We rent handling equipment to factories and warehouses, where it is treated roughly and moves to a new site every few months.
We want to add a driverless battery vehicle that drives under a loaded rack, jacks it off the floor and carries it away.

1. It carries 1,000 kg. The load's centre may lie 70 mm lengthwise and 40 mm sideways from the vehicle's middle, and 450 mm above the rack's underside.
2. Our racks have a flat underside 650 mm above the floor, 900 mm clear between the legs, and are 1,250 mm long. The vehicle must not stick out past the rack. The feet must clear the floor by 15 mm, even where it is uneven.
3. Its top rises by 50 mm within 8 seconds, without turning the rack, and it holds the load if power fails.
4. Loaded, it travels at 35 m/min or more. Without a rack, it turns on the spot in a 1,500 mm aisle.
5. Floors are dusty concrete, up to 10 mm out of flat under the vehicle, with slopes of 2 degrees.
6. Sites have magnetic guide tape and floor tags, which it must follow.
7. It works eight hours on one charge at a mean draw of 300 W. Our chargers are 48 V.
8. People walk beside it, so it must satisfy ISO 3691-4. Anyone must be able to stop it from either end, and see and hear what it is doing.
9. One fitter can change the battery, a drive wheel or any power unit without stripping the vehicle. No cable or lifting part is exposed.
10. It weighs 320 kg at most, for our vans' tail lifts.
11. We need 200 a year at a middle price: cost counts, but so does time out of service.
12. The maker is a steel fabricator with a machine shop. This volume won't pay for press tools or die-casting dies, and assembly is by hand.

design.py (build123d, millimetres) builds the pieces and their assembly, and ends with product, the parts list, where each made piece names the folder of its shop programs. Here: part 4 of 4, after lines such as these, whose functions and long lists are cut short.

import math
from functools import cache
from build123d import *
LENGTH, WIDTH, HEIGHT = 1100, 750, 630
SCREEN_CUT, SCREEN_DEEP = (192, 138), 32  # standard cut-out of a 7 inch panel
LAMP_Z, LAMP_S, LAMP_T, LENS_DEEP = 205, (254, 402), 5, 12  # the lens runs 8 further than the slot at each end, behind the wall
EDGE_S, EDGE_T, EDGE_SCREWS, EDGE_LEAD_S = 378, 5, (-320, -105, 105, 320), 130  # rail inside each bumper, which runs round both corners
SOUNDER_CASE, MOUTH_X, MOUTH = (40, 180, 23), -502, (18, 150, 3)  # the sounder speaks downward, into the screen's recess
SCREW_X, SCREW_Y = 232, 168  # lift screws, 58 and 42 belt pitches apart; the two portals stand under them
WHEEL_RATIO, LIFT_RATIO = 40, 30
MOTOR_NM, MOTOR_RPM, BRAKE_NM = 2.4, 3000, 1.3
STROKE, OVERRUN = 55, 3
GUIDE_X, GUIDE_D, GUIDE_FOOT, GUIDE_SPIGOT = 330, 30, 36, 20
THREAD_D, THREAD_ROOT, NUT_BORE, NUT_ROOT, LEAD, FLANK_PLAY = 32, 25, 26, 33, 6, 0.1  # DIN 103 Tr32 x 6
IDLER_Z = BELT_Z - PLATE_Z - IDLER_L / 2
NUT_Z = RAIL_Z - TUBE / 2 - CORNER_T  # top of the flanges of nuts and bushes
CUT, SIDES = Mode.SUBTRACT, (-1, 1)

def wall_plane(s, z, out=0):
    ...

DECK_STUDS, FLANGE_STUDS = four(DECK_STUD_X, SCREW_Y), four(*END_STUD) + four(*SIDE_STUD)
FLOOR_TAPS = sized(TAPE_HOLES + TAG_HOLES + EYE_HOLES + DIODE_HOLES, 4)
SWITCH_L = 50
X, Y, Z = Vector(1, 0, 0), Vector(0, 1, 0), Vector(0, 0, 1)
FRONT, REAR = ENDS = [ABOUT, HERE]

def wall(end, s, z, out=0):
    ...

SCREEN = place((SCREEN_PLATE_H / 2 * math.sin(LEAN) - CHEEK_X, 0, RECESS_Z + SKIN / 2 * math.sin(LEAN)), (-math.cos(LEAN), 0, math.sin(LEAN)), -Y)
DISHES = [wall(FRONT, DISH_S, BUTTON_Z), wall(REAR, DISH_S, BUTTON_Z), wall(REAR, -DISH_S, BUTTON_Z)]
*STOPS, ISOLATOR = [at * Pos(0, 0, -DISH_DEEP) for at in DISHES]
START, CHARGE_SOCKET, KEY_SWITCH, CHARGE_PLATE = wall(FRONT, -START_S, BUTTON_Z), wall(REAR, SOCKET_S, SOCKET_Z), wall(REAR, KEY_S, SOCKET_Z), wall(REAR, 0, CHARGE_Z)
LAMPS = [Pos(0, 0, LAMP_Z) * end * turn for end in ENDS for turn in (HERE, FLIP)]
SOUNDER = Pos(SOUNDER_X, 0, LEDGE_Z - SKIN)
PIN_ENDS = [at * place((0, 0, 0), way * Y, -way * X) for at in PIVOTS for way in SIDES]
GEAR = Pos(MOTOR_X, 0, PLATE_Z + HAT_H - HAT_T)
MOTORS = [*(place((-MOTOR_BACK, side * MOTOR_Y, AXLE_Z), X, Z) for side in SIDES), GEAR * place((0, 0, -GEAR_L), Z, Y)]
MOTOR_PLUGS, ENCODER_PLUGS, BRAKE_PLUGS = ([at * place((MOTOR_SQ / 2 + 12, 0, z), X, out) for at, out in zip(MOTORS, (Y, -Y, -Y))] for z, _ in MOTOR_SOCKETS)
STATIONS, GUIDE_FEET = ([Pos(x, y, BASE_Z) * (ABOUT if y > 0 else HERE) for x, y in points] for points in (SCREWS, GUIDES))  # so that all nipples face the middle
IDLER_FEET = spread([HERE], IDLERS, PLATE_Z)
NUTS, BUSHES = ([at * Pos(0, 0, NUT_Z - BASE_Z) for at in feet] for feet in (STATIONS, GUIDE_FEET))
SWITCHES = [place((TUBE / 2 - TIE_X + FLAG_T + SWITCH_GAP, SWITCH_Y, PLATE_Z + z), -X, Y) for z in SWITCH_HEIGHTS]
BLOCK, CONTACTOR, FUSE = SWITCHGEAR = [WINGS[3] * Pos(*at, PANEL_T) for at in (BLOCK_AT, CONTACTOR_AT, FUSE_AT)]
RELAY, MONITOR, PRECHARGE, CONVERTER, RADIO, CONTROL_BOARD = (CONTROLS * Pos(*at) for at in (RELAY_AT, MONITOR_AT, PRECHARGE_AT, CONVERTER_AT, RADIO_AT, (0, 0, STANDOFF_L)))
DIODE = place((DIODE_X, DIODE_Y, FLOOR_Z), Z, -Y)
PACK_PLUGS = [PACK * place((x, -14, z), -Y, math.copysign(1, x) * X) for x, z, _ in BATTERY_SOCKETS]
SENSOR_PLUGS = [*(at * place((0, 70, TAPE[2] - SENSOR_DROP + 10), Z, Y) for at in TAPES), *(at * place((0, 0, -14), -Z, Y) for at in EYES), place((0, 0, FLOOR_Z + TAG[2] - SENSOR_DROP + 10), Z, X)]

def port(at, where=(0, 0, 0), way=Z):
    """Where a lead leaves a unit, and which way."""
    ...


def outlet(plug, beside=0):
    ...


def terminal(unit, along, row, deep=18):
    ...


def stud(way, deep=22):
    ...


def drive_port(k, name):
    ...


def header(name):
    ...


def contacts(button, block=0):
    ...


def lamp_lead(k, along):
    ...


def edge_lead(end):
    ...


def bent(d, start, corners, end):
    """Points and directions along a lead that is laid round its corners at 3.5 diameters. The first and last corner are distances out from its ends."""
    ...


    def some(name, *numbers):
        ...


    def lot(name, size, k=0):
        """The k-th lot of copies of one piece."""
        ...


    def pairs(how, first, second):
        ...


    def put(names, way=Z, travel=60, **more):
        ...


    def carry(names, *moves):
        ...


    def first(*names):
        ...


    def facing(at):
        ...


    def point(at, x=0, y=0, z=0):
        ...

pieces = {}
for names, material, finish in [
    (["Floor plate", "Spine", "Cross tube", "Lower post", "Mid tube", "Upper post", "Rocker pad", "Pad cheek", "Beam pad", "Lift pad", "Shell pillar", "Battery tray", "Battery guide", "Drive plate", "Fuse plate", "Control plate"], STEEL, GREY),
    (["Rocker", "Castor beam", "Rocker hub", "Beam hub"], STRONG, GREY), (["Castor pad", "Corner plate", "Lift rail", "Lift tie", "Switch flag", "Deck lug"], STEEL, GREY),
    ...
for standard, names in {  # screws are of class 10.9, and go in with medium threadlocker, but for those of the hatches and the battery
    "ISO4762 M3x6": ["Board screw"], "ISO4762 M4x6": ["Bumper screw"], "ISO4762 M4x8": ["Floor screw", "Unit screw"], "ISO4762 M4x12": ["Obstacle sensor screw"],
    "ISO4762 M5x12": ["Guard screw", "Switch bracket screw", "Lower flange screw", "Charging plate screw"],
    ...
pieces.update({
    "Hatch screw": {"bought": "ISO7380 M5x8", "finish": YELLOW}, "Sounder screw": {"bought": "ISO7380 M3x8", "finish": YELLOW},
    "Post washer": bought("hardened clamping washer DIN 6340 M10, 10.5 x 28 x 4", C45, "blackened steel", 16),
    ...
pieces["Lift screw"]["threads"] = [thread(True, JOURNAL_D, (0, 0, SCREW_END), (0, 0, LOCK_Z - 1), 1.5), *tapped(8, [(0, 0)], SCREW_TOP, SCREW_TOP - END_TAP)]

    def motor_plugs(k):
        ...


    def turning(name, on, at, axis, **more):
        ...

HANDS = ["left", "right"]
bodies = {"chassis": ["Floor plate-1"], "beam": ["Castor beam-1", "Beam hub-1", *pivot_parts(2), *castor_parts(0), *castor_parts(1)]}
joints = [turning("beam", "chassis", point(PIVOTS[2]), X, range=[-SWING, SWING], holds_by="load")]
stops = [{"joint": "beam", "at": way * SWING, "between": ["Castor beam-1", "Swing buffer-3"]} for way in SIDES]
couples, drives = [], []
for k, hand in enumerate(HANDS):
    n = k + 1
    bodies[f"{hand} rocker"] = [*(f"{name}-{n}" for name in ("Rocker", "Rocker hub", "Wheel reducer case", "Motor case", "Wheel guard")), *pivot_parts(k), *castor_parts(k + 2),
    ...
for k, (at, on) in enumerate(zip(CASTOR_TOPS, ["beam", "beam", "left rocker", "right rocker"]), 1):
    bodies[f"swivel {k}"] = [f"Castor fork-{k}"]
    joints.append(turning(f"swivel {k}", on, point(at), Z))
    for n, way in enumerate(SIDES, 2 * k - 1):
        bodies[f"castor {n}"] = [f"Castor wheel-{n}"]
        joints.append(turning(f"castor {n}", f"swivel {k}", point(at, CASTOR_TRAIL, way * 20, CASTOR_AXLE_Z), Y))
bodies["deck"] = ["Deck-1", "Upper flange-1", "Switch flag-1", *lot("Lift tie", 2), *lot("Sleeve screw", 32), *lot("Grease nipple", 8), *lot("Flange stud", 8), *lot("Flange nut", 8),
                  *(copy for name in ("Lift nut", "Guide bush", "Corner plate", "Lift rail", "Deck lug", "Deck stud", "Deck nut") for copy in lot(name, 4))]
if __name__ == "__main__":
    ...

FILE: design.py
    joints.append({"name": "lift", "type": "slide", "on": "chassis", "moves": "deck", "at": [GUIDE_X, SCREW_Y, NUT_Z], "axis": [0, 0, 1], "range": [0, STROKE]})
    for k, at in enumerate(STATIONS):
        n = k + 1
        bodies[f"screw {n}"] = [*(f"{name}-{n}" for name in ("Lift screw", "Lock nut", "Pulley key", "Screw pulley", "Set screw", "Stop disc", "Stop screw")), *lot("Taper bearing cone", 2, k)]
        joints.append(turning(f"screw {n}", "chassis", point(at), Z))
    couples.append({"follows": "screw 4", "drive": "lift", "ratio": -360 / LEAD, "between": ["Lift screw-4", "Lift nut-4"]})
    couples += [{"follows": f"screw {n}", "drive": "screw 4", "between": [f"Screw pulley-{n}", "Screw pulley-4"], "belt": "Belt-1"} for n in (1, 2, 3)]
    bodies.update({"drive pulley": ["Drive pulley-1", "Lift reducer output-1", "Set screw-5"], "lift rotor": ["Motor rotor-3", "Lift reducer input-1"]})
    joints += [turning("drive pulley", "chassis", point(GEAR), Z), turning("lift rotor", "chassis", point(MOTORS[2]), Z)]
    couples += [{"follows": "drive pulley", "drive": "screw 4", "between": ["Drive pulley-1", "Screw pulley-4"], "belt": "Belt-1"},
                {"follows": "lift rotor", "drive": "drive pulley", "ratio": LIFT_RATIO, "between": ["Lift reducer input-1", "Lift reducer output-1"], "unit": True}]
    for k, at in enumerate(IDLER_FEET):
        bodies[f"idler {k + 1}"] = [f"Idler-{k + 1}", *lot("Idler bearing outer", 2, k)]
        joints.append(turning(f"idler {k + 1}", "chassis", point(at, z=IDLER_Z), Z))
        couples.append({"follows": f"idler {k + 1}", "drive": "drive pulley", "between": [f"Idler-{k + 1}", "Drive pulley-1"], "belt": "Belt-1", "crossed": True})
    for name, at, body, head, travel in [*((f"{end} stop", at, f"Stop button body-{n}", f"Stop button head-{n}", 5) for n, (end, at) in enumerate(zip(("front", "rear"), STOPS), 1)),
                                         ("start", START, "Start button body-1", "Start button cap-1", 4)]:
        bodies[name] = [head]
        joints.append({"name": name, "type": "slide", "on": "chassis", "moves": name, "at": point(at), "axis": [round(v, 6) for v in -facing(at)], "range": [0, travel], "holds_by": [body, head]})
    bodies["isolator"] = ["Isolator handle-1"]
    joints.append(turning("isolator", "chassis", point(ISOLATOR), [round(v, 6) for v in facing(ISOLATOR)], range=[0, 90], holds_by=["Isolator body-1", "Isolator handle-1"]))  # on to off
    bodies["key"] = ["Key switch barrel-1"]
    joints.append(turning("key", "chassis", point(KEY_SWITCH), [round(v, 6) for v in facing(KEY_SWITCH)], range=[-45, 45], holds_by=["Key switch body-1", "Key switch barrel-1"]))  # push, run, creep
    drives.append({"joint": "lift", "by": ["Motor case-3", "Motor rotor-3"], "rated": 18000, "peak": 22000, "speed": MOTOR_RPM / LIFT_RATIO / 60 * LEAD, "brake": True})

    TOP_TUBES, WING_PLATES = some("Cross tube", 2, 3), [*lot("Drive plate", 3), "Fuse plate-1"]
    PIVOT_HUBS, DECK_WELDS = [*lot("Rocker hub", 2), "Beam hub-1"], [*lot("Deck stud", 4), *lot("Flange stud", 8)]
    joins = [
        # chassis, MIG
        *pairs("weld", ["Floor plate-1"], [*lot("Spine", 2), "Cross tube-1", *lot("Pad cheek", 2)]), *pairs("weld", ["Cross tube-1"], [*lot("Spine", 2), *lot("Rocker pad", 2), *lot("Pad cheek", 2), *lot("Lower post", 2, 1)]),
        *pairs("weld", lot("Rocker pad", 2), lot("Pad cheek", 2)), *pairs("weld", lot("Rocker pad", 2), lot("Lower post", 2, 1)), *pairs("weld", ["Battery tray-1"], lot("Battery guide", 2)),
        *pairs("weld", lot("Spine", 2), lot("Lower post", 2)), *pairs("weld", ["Beam pad-1"], lot("Spine", 2)), *pairs("weld", lot("Mid tube", 2), lot("Lower post", 4)),
        *pairs("weld", lot("Mid tube", 2), lot("Upper post", 4)), *pairs("weld", TOP_TUBES, lot("Upper post", 4)), *pairs("weld", lot("Mid tube", 2), ["Battery tray-1"]),
        *pairs("weld", TOP_TUBES, lot("Lift pad", 4)), *pairs("weld", TOP_TUBES, lot("Shell pillar", 4)), *pairs("weld", TOP_TUBES, WING_PLATES), *pairs("weld", lot("Mid tube", 2), WING_PLATES),
        *pairs("weld", ["Control plate-1"], [*lot("Mid tube", 2), "Upper post-4", "Battery tray-1"]),
        *pairs("press", ["Battery tray-1"], lot("Tray nut", 2)), *pairs("press", [*lot("Rocker pad", 2), "Beam pad-1"], lot("Seat dowel", 6)), *pairs("glue", [*lot("Rocker pad", 2), "Beam pad-1"], lot("Swing buffer", 3)),
        # running gear
        *pairs("weld", ["Castor beam-1", "Castor beam-1", *lot("Rocker", 2)], lot("Castor pad", 4)), *pairs("weld", [*lot("Rocker", 2), "Castor beam-1"], PIVOT_HUBS), *pairs("press", PIVOT_HUBS, lot("Pivot pin", 3)),
        *pairs("press", lot("Bearing seat", 6), lot("Pivot bearing outer", 6)), *pairs("snap", lot("Pivot pin", 3), lot("Pivot circlip", 6)), *pairs("overmould", lot("Wheel tread", 2), lot("Wheel hub", 2)),
        # lift
        *pairs("press", lot("Screw housing", 4), lot("Taper bearing cup", 8)), *pairs("press", lot("Screw housing", 4), lot("Shaft seal", 4)), *pairs("press", lot("Screw housing", 4), lot("Housing cap", 4)),
        *pairs("press", lot("Idler", 2), lot("Idler bearing outer", 4)), *pairs("snap", lot("Idler axle", 2), lot("Idler circlip", 2)),
        # lift frame and deck, MIG
        *([f"Corner plate-{k + 1}", rail, "weld"] for k in range(4) for rail in lot("Lift rail", 2, k % 2)), *([tie, rail, "weld"] for tie in lot("Lift tie", 2) for rail in some("Lift rail", 2, 3)),
        *([f"Deck lug-{k + 1}", rail, "weld"] for k in range(4) for rail in lot("Lift rail", 2, k % 2)), ["Switch flag-1", "Lift tie-1", "weld"], *pairs("weld", DECK_WELDS, ["Deck-1"]),
        # shell, TIG; the hatch frames are spot welded
        *([end, side, "weld"] for end in ("Front wall-1", "Rear wall-1") for side in lot("Side wall", 2)), *pairs("weld", ["Ledge-1"], ["Front wall-1", "Rear wall-1", *lot("Side wall", 2)]),
        *pairs("weld", lot("Side wall", 2), lot("Hatch frame", 2)), *pairs("weld", some("Side wall", 1, 2, 1, 2), lot("Skirt lug", 4)), *pairs("weld", ["Front wall-1", "Rear wall-1", "Rear wall-1"], lot("Button dish", 3)),
        *([part, side, "weld"] for part in ("Front wall-1", "Screen plate-1") for side in [*lot("Recess cheek", 2), "Recess sill-1", "Recess soffit-1"]), *pairs("press", ["Ledge-1"], lot("Ledge nut", 4)),
        *pairs("glue", ["Front wall-1", "Rear wall-1"], lot("Lamp lens", 4)), *pairs("glue", lot("Lamp lens", 4), lot("LED strip", 4)), ["Sounder gasket-1", "Sounder-1", "glue"],
        *pairs("glue", lot("Bumper rail", 2), lot("Ribbon switch", 2)), *pairs("glue", lot("Bumper rail", 2), lot("Bumper", 2)), *pairs("glue", ["Front wall-1", "Rear wall-1"], lot("Bumper", 2)),  # the bumper's tails
        ["Bellows-1", "Lower flange-1", "glue"], ["Bellows-1", "Upper flange-1", "glue"], ["Screen clamp-1", "Screen case-1", "clamp"],
        *pairs("press", ["Front wall-1", "Rear wall-1"], lot("Cable bush", 2)), *pairs("press", lot("Hatch frame", 2), lot("Hatch nut", 8)), *pairs("press", lot("Skirt lug", 4), lot("Skirt nut", 4)),
        ["Screen glass-1", "Screen case-1", "glue"], *pairs("press", ["Charging plate-1"], lot("Charging contact", 2)), *pairs("press", lot("Duct rivet body", 4), lot("Duct rivet mandrel", 4)),
    ]

    def pivot_steps(k):
        steps = [put(f"Pivot pin-{k + 1}", facing(PIN_ENDS[2 * k]), 120), put(f"Pivot spacer-{k + 1}", facing(PIN_ENDS[2 * k + 1]))]
        for n in (2 * k + 1, 2 * k + 2):
            way = facing(PIN_ENDS[n - 1])
            steps += [put(f"@seat {n}", way), put(f"Pivot circlip-{n}", way)]
        return steps

    def castor_steps(k):
        return [put([f"Castor plate-{k + 1}", f"Castor fork-{k + 1}", *lot("Castor wheel", 2, k)], -Z, 120), put(lot("Castor screw", 4, k), -Z, 30)]

    def motor_steps(k, way):
        return [put([f"Motor case-{k + 1}", f"Motor rotor-{k + 1}"], way), put(lot("Motor screw", 4, k), way, 30)]

    def idler_bearing(n):
        return [f"Idler bearing inner-{n}", f"Idler bearing outer-{n}"]

    def button_steps(at, front, nut, back):
        return [put(front, facing(at)), put(f"Panel nut-{nut}", -facing(at)), *([put(back, -facing(at))] if back else [])]

    order = [
        {"group": "tray", "steps": [first("Battery tray-1"), put(lot("Tray nut", 2), Y, 20), put(lot("Battery guide", 2))]},  # clinch nuts go in under the press, before welding
        first("Floor plate-1"), put("Cross tube-1"), put(lot("Spine", 2)), put(lot("Pad cheek", 2)), put(lot("Rocker pad", 2)), put("Beam pad-1"), put(lot("Lower post", 4)), put(lot("Mid tube", 2)),
        put(lot("Upper post", 4)), put("@tray", Z, 130), put(TOP_TUBES), put("Control plate-1", Y, 120), put(WING_PLATES[:2], -X), put(WING_PLATES[2:], X), put(lot("Lift pad", 4)), put(lot("Shell pillar", 4)),
        put(lot("Seat dowel", 6), Z, 30), put(lot("Swing buffer", 3), Z, 30),
        carry("Wiring duct-1", 20 * Z, -350 * Y), carry("Wiring duct-2", 20 * Z, 350 * Y), *(put([f"Duct rivet body-{n}", f"Duct rivet mandrel-{n}"], Z, 55) for n in range(1, 5)),
        *({"group": f"seat {n}", "steps": [first(f"Bearing seat-{n}"), put([f"Pivot bearing inner-{n}", f"Pivot bearing outer-{n}"], -facing(at))]} for n, at in enumerate(PIN_ENDS, 1)),
    ]
    for k, hand in enumerate(HANDS):
        n, out = k + 1, SIDES[k] * Y
        order += [
            {"group": f"{hand} wheel", "steps": [first(f"Wheel hub-{n}"), {"put": [f"Wheel tread-{n}"], "in_place": "poured"}]},
            {"group": f"{hand} drive", "steps": [
                first(f"Rocker-{n}"), put(f"Rocker hub-{n}", out), put(f"Castor pad-{k + 3}", -Z), *pivot_steps(k), put([f"Wheel reducer {part}-{n}" for part in ("case", "output", "input")], -out, 80),
                put(lot("Wheel reducer screw", 8, k), out, 40), *motor_steps(k, -X), put(f"@{hand} wheel", out, 90), put(lot("Wheel screw", 6, k), out, 40),
                put(f"Wheel guard-{n}"), put(lot("Guard screw", 2, k), -out, 20)]},
            carry(f"@{hand} drive", 8 * Z, 300 * out), carry(lot("Seat screw", 4, k), 110 * Z, 200 * out), put(motor_plugs(k), Z, 20), *castor_steps(k + 2),  # with the chassis on trestles
        ]
    order += [
        {"group": "beam", "steps": [first("Castor beam-1"), put("Beam hub-1", facing(PIN_ENDS[4])), put(lot("Castor pad", 2), -Z), *pivot_steps(2), *castor_steps(0), *castor_steps(1)]},
        put("@beam", Z, 200), put(lot("Seat screw", 4, 2), Z, 35),
        carry("Tape sensor-1", 16 * Z, -20 * X, 150 * Z), put(["Tape sensor-2", "Tag reader-1", "Charging diode-1"], Z, 80),
        *(step for k, inward in enumerate((X, -X)) for step in ({"group": f"eye {k + 1}", "steps": [
            first(f"Sensor bracket-{k + 1}"), put(f"Obstacle sensor-{k + 1}", -inward), put(lot("Obstacle sensor screw", 2, k), inward, 15), put(f"Sensor plug-{k + 3}", inward, 20)]}, put(f"@eye {k + 1}", Z, 150))),
        put(lot("Floor screw", len(FLOOR_TAPS)), Z, 20), put(some("Sensor plug", 1, 2, 5), Z, 20),
        # each of these comes out again through a hatch; those beside the battery are tilted over its guides
        carry("Servo drive-1", 3 * X, -200 * Y), put("Servo drive-2", X), carry(lot("Unit screw", 4), 45 * X, -200 * Y), put(lot("Unit screw", 4, 1), X, 50), put("Servo drive-3", -X), put(lot("Unit screw", 4, 2), -X, 60),
        carry(["Terminal block-1", "Contactor-1", "Fuse holder-1"], -2 * X, -200 * Y), carry(some("Unit screw", *range(13, 19)), -50 * X, -200 * Y),
        put(lot("Standoff", 4), Y, 20), put("Control board-1", Y), put(lot("Board screw", 4), Y, 20), put(["Safety relay-1", "Speed monitor-1", "Precharge relay-1", "Converter-1", "Radio-1"], Y),
        put(some("Unit screw", *range(19, 29)), Y, 95),
        {"group": "lift base", "steps": [first("Lift base-1"), put([*lot("Guide post", 4), *lot("Idler axle", 2)]), put(lot("Post washer", 6), -Z), put(lot("Post screw", 6), -Z, 30),
                                         put(lot("Lifting eye", 4), Z, 25), put("Tension block-1"), put(lot("Tension block screw", 2), Z, 30)]},
        put("@lift base", Z, 100), put(lot("Base screw", 8), Z, 30), put("Switch bracket-1"), put(lot("Switch bracket screw", 2), Z, 20),
        put(some("Switch nut", 2, 4), -X, 15), put(lot("Proximity switch", 2), X), put(some("Switch nut", 1, 3), X),
    ]
    for k in range(4):
        n = k + 1
        order += [{"group": f"screw unit {n}", "steps": [
            first(f"Screw housing-{n}"), put([f"Taper bearing cup-{2 * n - 1}", f"Taper bearing cone-{2 * n - 1}"]), put(f"Shaft seal-{n}"), put(f"Lift screw-{n}", Z, 80),
            put([f"Taper bearing cup-{2 * n}", f"Taper bearing cone-{2 * n}"], -Z), put(f"Lock nut-{n}", -Z, 20), put(f"Housing cap-{n}", -Z, 20), put(f"Pulley key-{n}", Plane(STATIONS[k]).x_dir, 20)]}, put(f"@screw unit {n}")]
    order += [
        put(lot("Housing screw", 16), Z, 30),
        {"group": "lift drive", "steps": [first("Motor bracket-1"), put([f"Lift reducer {part}-1" for part in ("case", "output", "input")], -Z, 120), put(lot("Lift reducer screw", 4), Z, 25), *motor_steps(2, -Z),
                                          put("Drive pulley-1"), put("Set screw-5", X, 30)]},
        put("@lift drive", Z, 260), put(lot("Bracket washer", 4), Z, 20), put(lot("Bracket screw", 4), Z, 25), put(motor_plugs(2), Y, 20),
        put(lot("Screw pulley", 4), Z, 170), put(some("Set screw", 1, 3), X, 20), put(some("Set screw", 2, 4), -X, 20),
        *(step for k in range(2) for step in ({"group": f"idler {k + 1}", "steps": [first(f"Idler-{k + 1}"), put(idler_bearing(2 * k + 1), -Z), put(f"Idler spacer-{k + 1}"), put(idler_bearing(2 * k + 2))]}, put(f"@idler {k + 1}"))),
        put(lot("Idler circlip", 2), Z, 20),
        # Before the belt ties the screws together, each is turned until its nut, held square to the frame's holes, stands at the height of one gauge block
        *(put(f"Lift nut-{k + 1}", Z, 102, lead=LEAD, at=point(at)) for k, at in enumerate(NUTS)),
        # With the lift drive slid to the inner end of its slots the endless belt has 22 of slack, and needs 11 to pass a pulley's flange
        {"put": ["Belt-1"], "in_place": "wound"},  # dropped over the pulleys and meshed at the nearest tooth, which levels each nut within 0.1
        {"group": "jack", "steps": [first("Tension screw-1"), put("Tension nut-1", X)]}, put("@jack", -X, 60),  # draws the belt taut; then the bracket's screws are tightened
        put(lot("Guide bush", 4), Z, 120), put(some("Grease nipple", 1, 3, 5, 7), Y, 15), put(some("Grease nipple", 2, 4, 6, 8), -Y, 15), put(lot("Stop disc", 4)), put(lot("Stop screw", 4), Z, 35),
        {"group": "lift frame", "steps": [first("Lift rail-2"), put(lot("Lift tie", 2)), put("Lift rail-3"), put(lot("Corner plate", 4), -Z), put(some("Lift rail", 1, 4)), put("Switch flag-1", -Z),
                                          put(lot("Deck lug", 4))]},
        put("@lift frame", Z, 150), put(lot("Sleeve screw", 32), Z, 30),  # for a new belt, take off the deck and the stop discs, and wind the frame off whole
        *({"group": f"bumper {n}", "steps": [first(f"Bumper rail-{n}"), put(f"Ribbon switch-{n}", out), put(f"Bumper-{n}", out)]} for n, out in ((1, -X), (2, X))),
        *({"group": f"hatch frame {k + 1}", "steps": [first(f"Hatch frame-{k + 1}"), put(lot("Hatch nut", 4, k), -side * Y, 20)]} for k, side in enumerate(SIDES)),
        *({"group": f"lug {n}", "steps": [first(f"Skirt lug-{n}"), put(f"Skirt nut-{n}", Z, 20)]} for n in range(1, 5)),
        {"group": "ledge", "steps": [first("Ledge-1"), put(lot("Ledge nut", 4), -Z, 20)]},
        {"group": "sounder", "steps": [first("Sounder-1"), put("Sounder gasket-1", -Z, 20)]},  # it slides in between ledge and soffit after coating, and that squeezes the gasket
        {"group": "shell", "steps": [
            first("Front wall-1"), put("Recess sill-1", X), put("Screen plate-1", X), put(lot("Recess cheek", 2), X), put("Recess soffit-1"), put(lot("Side wall", 2), X), put("Rear wall-1", X),
            put("@hatch frame 1", Y), put("@hatch frame 2", -Y), *(put(f"@lug {n}", -Z) for n in range(1, 5)), *(put(f"Button dish-{n}", facing(at)) for n, at in enumerate(DISHES, 1)), put("@ledge"),
            put("@sounder", X), put(lot("Sounder screw", 3), Z, 20), put(["Screen case-1", "Screen glass-1"], facing(SCREEN), 80), put("Screen clamp-1", -facing(SCREEN)),
            *(step for n, at in enumerate(STOPS, 1) for step in button_steps(at, [f"Stop button body-{n}", f"Stop button head-{n}"], n, f"Stop button contacts-{n}")),
            *button_steps(ISOLATOR, ["Isolator body-1", "Isolator handle-1"], 3, "Isolator contacts-1"), *button_steps(START, ["Start button body-1", "Start button cap-1"], 4, "Start button contacts-1"),
            *button_steps(CHARGE_SOCKET, "Charging socket-1", 5, None), *button_steps(KEY_SWITCH, ["Key switch body-1", "Key switch barrel-1"], 6, "Key switch contacts-1"),
            put(["Charging plate-1", *lot("Charging contact", 2)], X), carry(lot("Charging plate screw", 2), -60 * X, -260 * Z),
            *(put(f"{name}-{n}", -facing(at * Location(wall_plane(LAMP_S[1] - 35, 0))), 30) for n, at in enumerate(LAMPS, 1) for name in ("Lamp lens", "LED strip")),
            *(put(f"Cable bush-{n}", -facing(wall(end, EDGE_LEAD_S, 0)), 15) for n, end in enumerate(ENDS, 1)),
            put("@bumper 1", -X), put("@bumper 2", X), *(put(f"Bumper screw-{4 * k + n}", -facing(wall(end, s, 0)), 15) for k, end in enumerate(ENDS) for n, s in enumerate(EDGE_SCREWS, 1))]},
        put("@shell", Z, 620), put(lot("Skirt screw", 4), -Z, 20), put("Motor cover-1", -Z), put(lot("Cover screw", 4), -Z, 20),
        put("Lower flange-1", Z, 200), put("Bellows-1", Z, 200), put(lot("Lower flange screw", 8), Z, 25), put("Upper flange-1"),
        {"group": "deck", "steps": [first("Deck-1"), put(DECK_WELDS, -Z)]},
        # The deck nuts are reached through the empty battery bay and the open middle of the lift base. With the flange nuts off, the bellows also folds down,
        # and the deck nuts, the grease nipples and the belt's tension screw then lie open all round
        put("@deck"), *(carry(f"Deck nut-{n}", -45 * Z, -y / 2 * Y, -250 * Z, -550 * Y) for n, (_, y) in enumerate(DECK_STUDS, 1)),
        *(carry(f"Flange nut-{n}", -20 * Z, Vector(x, y) / 2) for n, (x, y) in enumerate(FLANGE_STUDS, 1)),
        put("Battery-1", -Y, 620), put(lot("Battery screw", 2), -Y, 20), put(["Battery plug-1", "Charging plug-1", "Sensor plug-6"], -Y, 20),
        put("Hatch-1", -Y), put(lot("Hatch screw", 4), -Y, 20), put("Hatch-2", Y), put(lot("Hatch screw", 4, 1), Y, 20),
    ]

    def lead(d, finish, start, corners, end, body="chassis"):
        points = bent(d, start, corners, end)
        if body != "chassis":  # its second bend hangs free, as a loop between the rocker and the chassis
            points = points[:3] + points[5:]
        return {"d": d, "finish": finish, "through": [[body if k < 3 else "chassis", [round(v, 2) for v in at], [round(v, 4) for v in way]] for k, (at, way) in enumerate(points)]}

    RED, DARK, POWER_LEAD, SERVO_LEAD, SIGNAL, BUS, SAFE = (f"{colour} plastic" for colour in ("red", "black", "#30302a", "orange", "grey", "#6a2c91", "yellow"))
    # 48 V rail: battery, 80 A fuse, isolator, contactor and fused block in 10 mm2 single cores; 6 A mean, 60 A peak, since wheels and lift never run together.
    #   Before the contactor closes, the precharge relay fills the drives' capacitors through 10 Ohm for 1 s.
    #   Left wheel, right wheel and lift: each drive takes 30 A at most on 2 x 4 mm2, and gives 20 A (60 A peak) on 4 x 4 mm2 and a 60 A plug; encoder and brake have their own leads.
    #   Charging, 54.6 V 20 A: brush plate and socket on 2 x 4 mm2, each through its own diode, so that both stay dead, to the battery's fused charging port.
    # 24 V rail: converter, 6 A, fed from the isolator behind 5 A; through the control board to screen, radio, sensors, lamps, sounder, safety relay and speed monitor, 1.9 A;
    #   and through the safety relay to the drives' logic (0.4 A), the three brakes (0.45 A each) and the coils of contactor and precharge relay; 4.1 A in all.
    # 5 V and 3.3 V rails: regulators on the control board, 60 mA.
    # CAN: drives, tape sensors and BMS. RS-485: screen, tag reader and radio.
    # Board inputs: both obstacle sensors' zones, the lift switches, key (creep, push), start button, and from the relay its state and which bumper is pressed.
    # Board outputs: lamps and sounder; to the relay a 10 Hz watchdog, run (low parks it on its brakes), reverse and dock.
    # Each drive's safety lead has nine cores: 24 V, 0 V, two of torque off, quick stop, brake supply and brake release from the relay, and two of its ready contact back.
    # Brakes: relay's safe output, then the drive's brake output, then the coil, in series, so either closes it. A drive closes its own at rest, on a trip and when its 48 V fails.
    # Speed monitor: both wheel encoders loop through their drives to it; it gives the relay each wheel's direction, standstill, the limits 0.12, 0.33 and 0.7 m/s, and watches the stop ramp.
    # Brake stop (torque off, all brakes, contactor out, reset by the start button): a bumper, a drive not ready, 0.15 s without the watchdog, a wheel too fast or
    #   turning the wrong way, or a ramp that lags for 0.15 s. The wheels' brakes give 1040 N, 1400 N with all drag: 1.1 m/s2 at most, and 2.4 times the pull of a 2 degree slope.
    # Ramp stop (0.6 m/s2, 440 from full speed with the response, the battery taking the energy; torque off and brakes at standstill): a stop button, which then drops the
    #   contactor and needs the reset; or the leading obstacle sensor, which stops only the wheels, and lets them start again with the sounder 2 s after its field is clear.
    # Fields, which the relay switches by two input pairs in each sensor's lead, from the measured speed; the trailing sensor doesn't count, and in a spin both do:
    #   travel, 900 (a ramp that fails at full speed down 2 degrees takes 680 in all); slow, 350 up to 0.3 m/s (220);
    #   dock, none: on the board's request at a station's tag, at 0.1 m/s for the last 400 at most, with the sounder on and the bumpers live.
    # Key switch and start button each have one contact block to the relay and one to the board. Push: torque off, and the drives' release inputs open the wheels' brakes. Run.
    #   Creep, while the start button is held: the board drives at 0.1 m/s away from the pressed bumper; the relay mutes that one alone, keeps the leading bumper and slow field live,
    #   and trips above 0.12 m/s or if a wheel turns toward the muted end. The route resumes only with the key on run, both bumpers clear and a fresh press of the button.
    #   The vehicle halts at 10% of charge, which is kept for releasing the brakes.
    # Leads are tied to the frame, and those of the shell part at in-line plugs; ties, edging and in-line plugs are left out
    cables = [
        lead(12, SERVO_LEAD, outlet(MOTOR_PLUGS[0]), [43, (-142, -216, 70), 154], drive_port(0, "motor"), "left rocker"),  # left motor
        lead(5, SIGNAL, outlet(ENCODER_PLUGS[0]), [25, (-174, -198, 105), 119], drive_port(0, "encoder"), "left rocker"),  # left encoder
        lead(4, SAFE, outlet(BRAKE_PLUGS[0]), [20, (-198, -193, 130), 94], drive_port(0, "brake"), "left rocker"),  # left brake
        lead(12, SERVO_LEAD, outlet(MOTOR_PLUGS[1]), [43, (-142, 216, 70), 154], drive_port(1, "motor"), "right rocker"),  # right motor
        lead(5, SIGNAL, outlet(ENCODER_PLUGS[1]), [50, (-174, 223, 105), 119], drive_port(1, "encoder"), "right rocker"),  # right encoder
        lead(4, SAFE, outlet(BRAKE_PLUGS[1]), [65, (-198, 238, 130), 94], drive_port(1, "brake"), "right rocker"),  # right brake
        lead(12, SERVO_LEAD, outlet(MOTOR_PLUGS[2]), [77, (445, 313, 293), (445, 313, 181), 43], drive_port(2, "motor")),  # lift motor
        lead(5, SIGNAL, outlet(ENCODER_PLUGS[2]), [27, (395, 70, 195), (280, 70, 195), (280, 293, 195), 29], drive_port(2, "encoder")),  # lift encoder
        lead(4, SAFE, outlet(BRAKE_PLUGS[2]), [17, (385, 273, 237), (385, 273, 185), 39], drive_port(2, "brake")),  # lift brake
        lead(5, SIGNAL, drive_port(0, "encoder out"), [29, (-166, -293, 195), (-166, -293, 235), (-166, 180, 235), (-166, 180, 185), 83], terminal(MONITOR, 0, -1, 20)),  # left encoder, on to the speed monitor
        lead(5, SIGNAL, drive_port(1, "encoder out"), [39, 83], terminal(MONITOR, 0, -1, 58)),  # right encoder, on to the speed monitor
        lead(4, SAFE, terminal(MONITOR, 0, 1, 58), [15, 15], terminal(RELAY, 8, 1, 58)),  # speed monitor to the relay's expansion port
        lead(7, RED, stud(-1), [28, 34], terminal(BLOCK, -22, 1, 22)),  # contactor to the block, switched +
        lead(7, RED, outlet(PACK_PLUGS[0], 4), [57, (195, -242, 235), (195, -345, 235), (140, -345, 235), (140, -345, 180), 50], terminal(FUSE, 0, -1)),  # battery + to the fuse
        lead(7, DARK, outlet(PACK_PLUGS[0], -4), [47, (185, -242, 195), (275, -242, 195), (275, -320, 195), (224, -320, 195), 35], terminal(BLOCK, 24, -1, 28)),  # battery - to the block
        lead(7, RED, terminal(FUSE, 0, 1), [83, (295, -345, 377), (295, -247, 377), 74], port(ISOLATOR, (-12, 0, -53), -Z)),  # fuse to the isolator
        lead(7, RED, port(ISOLATOR, (12, 0, -53), -Z), [98, (285, -218, 377), (285, -314, 377), 77], stud(1)),  # isolator to the contactor
        lead(7, RED, port(ISOLATOR, (12, -5, -49.5), -Y), [185, (430, -300, 187), (240, -300, 187), 33], terminal(BLOCK, 6, -1, 12)),  # isolator to the block, steady +
        lead(8, POWER_LEAD, terminal(BLOCK, -26, -1, 27), [44, (160, -215, 186), (160, -80, 186), (160, -80, 95), (-175, -80, 95), (-175, -80, 235), (-175, -333, 235), (-175, -333, 175), 49], drive_port(0, "supply")),  # block to the left drive
        lead(8, POWER_LEAD, terminal(BLOCK, -26, -1, 12), [45, (300, -215, 185), (300, -60, 185), (300, -60, 95), (-175, -60, 95), (-175, -60, 185), (-175, 115, 185), (-234, 115, 185), 39], drive_port(1, "supply")),  # block to the right drive
        lead(8, POWER_LEAD, terminal(BLOCK, -11, -1, 12), [35, (175, -230, 195), (175, 333, 195), 29], drive_port(2, "supply")),  # block to the lift drive
        lead(5, POWER_LEAD, terminal(BLOCK, 6, 1, 8), [19, (205, -247, 313), (205, -145, 313), (255, -145, 313), (255, -145, 195), (255, 216, 195), (185, 216, 195), (185, 216, 235), 33], terminal(CONVERTER, -22, -1, 12)),  # block to the converter
        lead(5, POWER_LEAD, terminal(BLOCK, 24, 1, 8), [26, (205, -265, 320), (205, 195, 320), (-204, 195, 320), (-204, 190, 374), 42], terminal(PRECHARGE, 10, 1, 30)),  # steady + to the precharge relay, and back to switched +
        lead(8, POWER_LEAD, port(CHARGE_PLATE, (0, 0, -14), -Z), [29, (483, -79, 220), 111], terminal(DIODE, -16, 1)),  # brush plate to its diode
        lead(8, POWER_LEAD, port(CHARGE_SOCKET, (0, 0, -30), -Z), [53, (433, -200, 300), (495, -200, 300), (495, -200, 58), 123], terminal(DIODE, 16, 1)),  # charging socket to its diode
        lead(8, POWER_LEAD, terminal(DIODE, -16, -1), [43, (265, -79, 256), (195, -79, 256), (195, -79, 345), 57], outlet(PACK_PLUGS[1])),  # diodes to the battery's charging port
        lead(4, RED, terminal(CONVERTER, 22, -1, 20), [38, (-42, 224, 223), (-42, 255, 230), 39], header("supply")),  # 24 V to the board
        lead(4, RED, terminal(CONVERTER, 22, 1, 20), [73, (100, 190, 405), (-96, 190, 405), 73], terminal(RELAY, -24, 1, 30)),  # 24 V to the safety relay's outputs
        lead(4, BUS, header("drives"), [24, (-60, 240, 229), (-60, 211, 229), (-63, 210, 200), (-265, 210, 200), (-265, 294, 200), 24], drive_port(1, "bus in")),  # CAN, board to the right drive
        lead(4, BUS, drive_port(1, "bus out"), [24, (-265, 327, 200), (-265, 327, 230), (-265, -261, 230), (-265, -261, 200), 24], drive_port(0, "bus in")),  # CAN, right to left drive
        lead(4, BUS, drive_port(0, "bus out"), [19, (-200, -233, 205), (-200, 70, 205), (-200, 70, 90), (195, 70, 90), (195, 70, 190), (195, 253, 190), 34], drive_port(2, "bus in")),  # CAN, left drive to the lift drive
        lead(4, BUS, outlet(PACK_PLUGS[2]), [67, (-205, -239, 385), (-205, 200, 385), (-42, 200, 385), (-42, 235, 385), 19], header("battery")),  # battery data
        lead(4, SIGNAL, outlet(SENSOR_PLUGS[0]), [27, (-415, -125, 74), (-415, -95, 74), (-205, -95, 74), (-205, -95, 195), (-205, 190, 195), (-26, 190, 195), (-26, 231, 195), 15], header("front tape")),  # front tape sensor
        lead(4, SIGNAL, outlet(SENSOR_PLUGS[1]), [57, (260, 155, 74), (260, 155, 205), (260, 231, 205), (26, 231, 205), 15], header("rear tape")),  # rear tape sensor
        lead(4, SIGNAL, outlet(SENSOR_PLUGS[4]), [17, (42, 40, 82), (52, 45, 195), (45, 210, 195), (8, 210, 195), (-5, 207, 225), (5, 239, 232), 23], header("tag reader")),  # tag reader
        lead(4, SIGNAL, port(SWITCHES[1], (0, 0, -SWITCH_L), -Z), [30, (-175, 25, 380), (-205, 25, 380), (-205, 200, 380), (26, 200, 380), (26, 235, 380), 19], header("upper switch")),  # upper lift switch
        lead(4, SIGNAL, port(SWITCHES[0], (0, 0, -SWITCH_L), -Z), [20, (-185, 29, 375), (-185, 200, 375), (8, 200, 375), (8, 235, 375), 19], header("lower switch")),  # lower lift switch
        lead(5, SIGNAL, port(SCREEN, (0, 30, -SCREEN_DEEP - 8), -Z), [64, (-396, 0, 385), (-210, 0, 385), (-210, 240, 385), (-8, 240, 385), 24], header("screen")),  # touch screen
        lead(4, SIGNAL, port(SOUNDER, (SOUNDER_CASE[0] / 2, -40, -9), X), [198, (-280, 231, 428), (-26, 231, 428), 15], header("sounder")),  # sounder
        lead(4, SIGNAL, terminal(RADIO, -12, 1, 14), [38, (60, 218, 373), (60, 250, 370), 34], header("radio")),  # radio
        lead(4, SIGNAL, lamp_lead(1, 12), [71, (-50, 240, 205), (-50, 240, 342), 24], header("front lamps")),  # front lamps
        lead(4, SIGNAL, lamp_lead(1, 24), [23, (-451, 264, 235), (-485, 264, 235), (-485, -253, 235), (-454, -253, 235), 23], lamp_lead(0, 12)),
        lead(4, SIGNAL, lamp_lead(2, 12), [87, (392, 236, 175), (60, 236, 175), 20], header("rear lamps")),  # rear lamps
        lead(4, SIGNAL, lamp_lead(2, 24), [23, (451, 264, 235), (485, 264, 235), (485, -253, 235), (454, -253, 235), 23], lamp_lead(3, 12)),
        lead(4, SAFE, terminal(RELAY, -24, 1, 14), [43, (-60, 218, 375), (-60, 250, 375), 34], header("relay")),  # safety relay: supply, state and bumpers
        lead(4, SAFE, header("requests"), [70, (-73, 286, 350), 18], terminal(RELAY, -24, 1, 58)),  # watchdog, run, reverse and dock, from the board to the relay
        lead(5, SAFE, contacts(STOPS[0], 1), [99, (-285, -235, 377), (-285, 218, 377), (-285, 218, 420), 88], terminal(RELAY, 8, 1, 14)),  # front stop button, two channels
        lead(5, SAFE, contacts(STOPS[1], 1), [43, (386, 218, 377), (386, 218, 420), 88], terminal(RELAY, -8, 1, 14)),  # rear stop button, two channels
        lead(4, SAFE, contacts(START, 1), [95, (-342, 234, 377), (-342, 234, 415), 83], terminal(RELAY, 8, 1, 30)),  # start button to the relay
        lead(4, SIGNAL, contacts(START, -1), [130, (-275, 255, 386), (73, 275, 386), 59], header("start")),  # start button to the board
        lead(4, SAFE, contacts(KEY_SWITCH, 1), [18, (450, 145, 400), (450, 265, 400), (-112, 265, 400), 68], terminal(RELAY, -8, 1, 30)),  # key switch to the relay
        lead(4, SIGNAL, contacts(KEY_SWITCH, -1), [17, (452, 135, 412), (452, 258, 412), (73, 258, 412), 42], header("key")),  # key switch to the board
        lead(3, SAFE, edge_lead(FRONT), [52, (-471, 125, 47), (-310, 95, 47), (-210, 95, 47), (-210, 95, 195), (-210, 195, 195), (-128, 195, 195), 73], terminal(RELAY, 8, -1, 14)),  # front bumper
        lead(3, SAFE, edge_lead(REAR), [28, (268, 127, 47), (268, 127, 203), (268, 242, 203), (145, 242, 203), (145, 242, 238), (145, 218, 238), 30], terminal(RELAY, -24, -1, 14)),  # rear bumper
        lead(6, SAFE, outlet(SENSOR_PLUGS[2]), [73, (-260, 0, 190), (-260, 280, 190), (-128, 280, 190), (-128, 280, 235), 33], terminal(RELAY, 8, -1, 30)),  # front obstacle sensor: supply, outputs and field switching
        lead(6, SAFE, outlet(SENSOR_PLUGS[3]), [68, (446, 58, 185), (185, 58, 185), (185, 190, 185), (-96, 190, 185), 83], terminal(RELAY, -24, -1, 30)),  # rear obstacle sensor, likewise
        lead(3, SIGNAL, terminal(RELAY, -24, -1, 46), [43, (-8, 250, 225), 34], header("front eye")),  # the front sensor's supply and zones, on to the board
        lead(3, SIGNAL, terminal(RELAY, -24, -1, 62), [33, (42, 266, 235), 50], header("rear eye")),  # the rear sensor's
        lead(6, SAFE, drive_port(0, "safety"), [49, (-226, -105, 175), (-100, -105, 175), (-100, 218, 175), 93], terminal(RELAY, 24, -1, 14)),  # left drive's safety lead: torque off, quick stop, brake supply and ready contact

        lead(6, SAFE, drive_port(1, "safety"), [24, (-144, 293, 200), 68], terminal(RELAY, 24, -1, 46)),  # right drive, likewise
        lead(6, SAFE, drive_port(2, "safety"), [42, (160, 295, 182), (160, 295, 235), (-112, 295, 235), 33], terminal(RELAY, -8, -1, 46)),  # lift drive, likewise
        lead(4, SAFE, terminal(CONTACTOR, 14, -1, 14), [15, (165, -316, 215), (165, 180, 215), (165, 180, 175), (165, 218, 175), (165, 218, 205), 63], terminal(RELAY, -8, -1, 14)),  # contactor coil
        lead(4, SAFE, terminal(CONTACTOR, -14, -1, 14), [15, (205, -288, 215), (205, 195, 215), (-112, 195, 215), (-112, 195, 185), 83], terminal(RELAY, -8, -1, 30)),  # the contactor's mirror contact
        lead(3, SAFE, terminal(PRECHARGE, -10, 1, 30), [12, 12], terminal(RELAY, 24, 1, 30)),  # precharge coil
    ]
    product = {
        "name": "Under-ride jacking AGV, 1000 kg", "yearly": 200,
        "pieces": pieces, "bodies": bodies, "joins": joins, "joints": joints, "stops": stops, "couples": couples, "drives": drives, "cables": cables, "order": order,
        "slings": [["Bellows-1", "chassis", "deck"]],
        "rolls": {"along": [1, 0, 0], "wheels": [*([f"{hand} wheel", f"Wheel tread-{n}"] for n, hand in enumerate(HANDS, 1)), *([f"castor {n}", f"Castor wheel-{n}"] for n in range(1, 9))]},
        "tools": [{"on": "Deck-1", "at": [0, 0, HEIGHT], "payload_kg": 1000}],
        "carries": [{"on": ["Deck-1"], "newtons": 9810}],
        "show": [{"move": {"roll": -400}, "seconds": 1.5}, {"move": {"lift": STROKE}, "seconds": 2}, {"move": {"roll": 0}, "seconds": 1.5}, {"move": {"lift": 0}, "seconds": 2}],
        "spec": {"size": [LENGTH, WIDTH, HEIGHT], "grams": 292000, "volts": 48, "watts": 300, "run_hours": 8},
    }
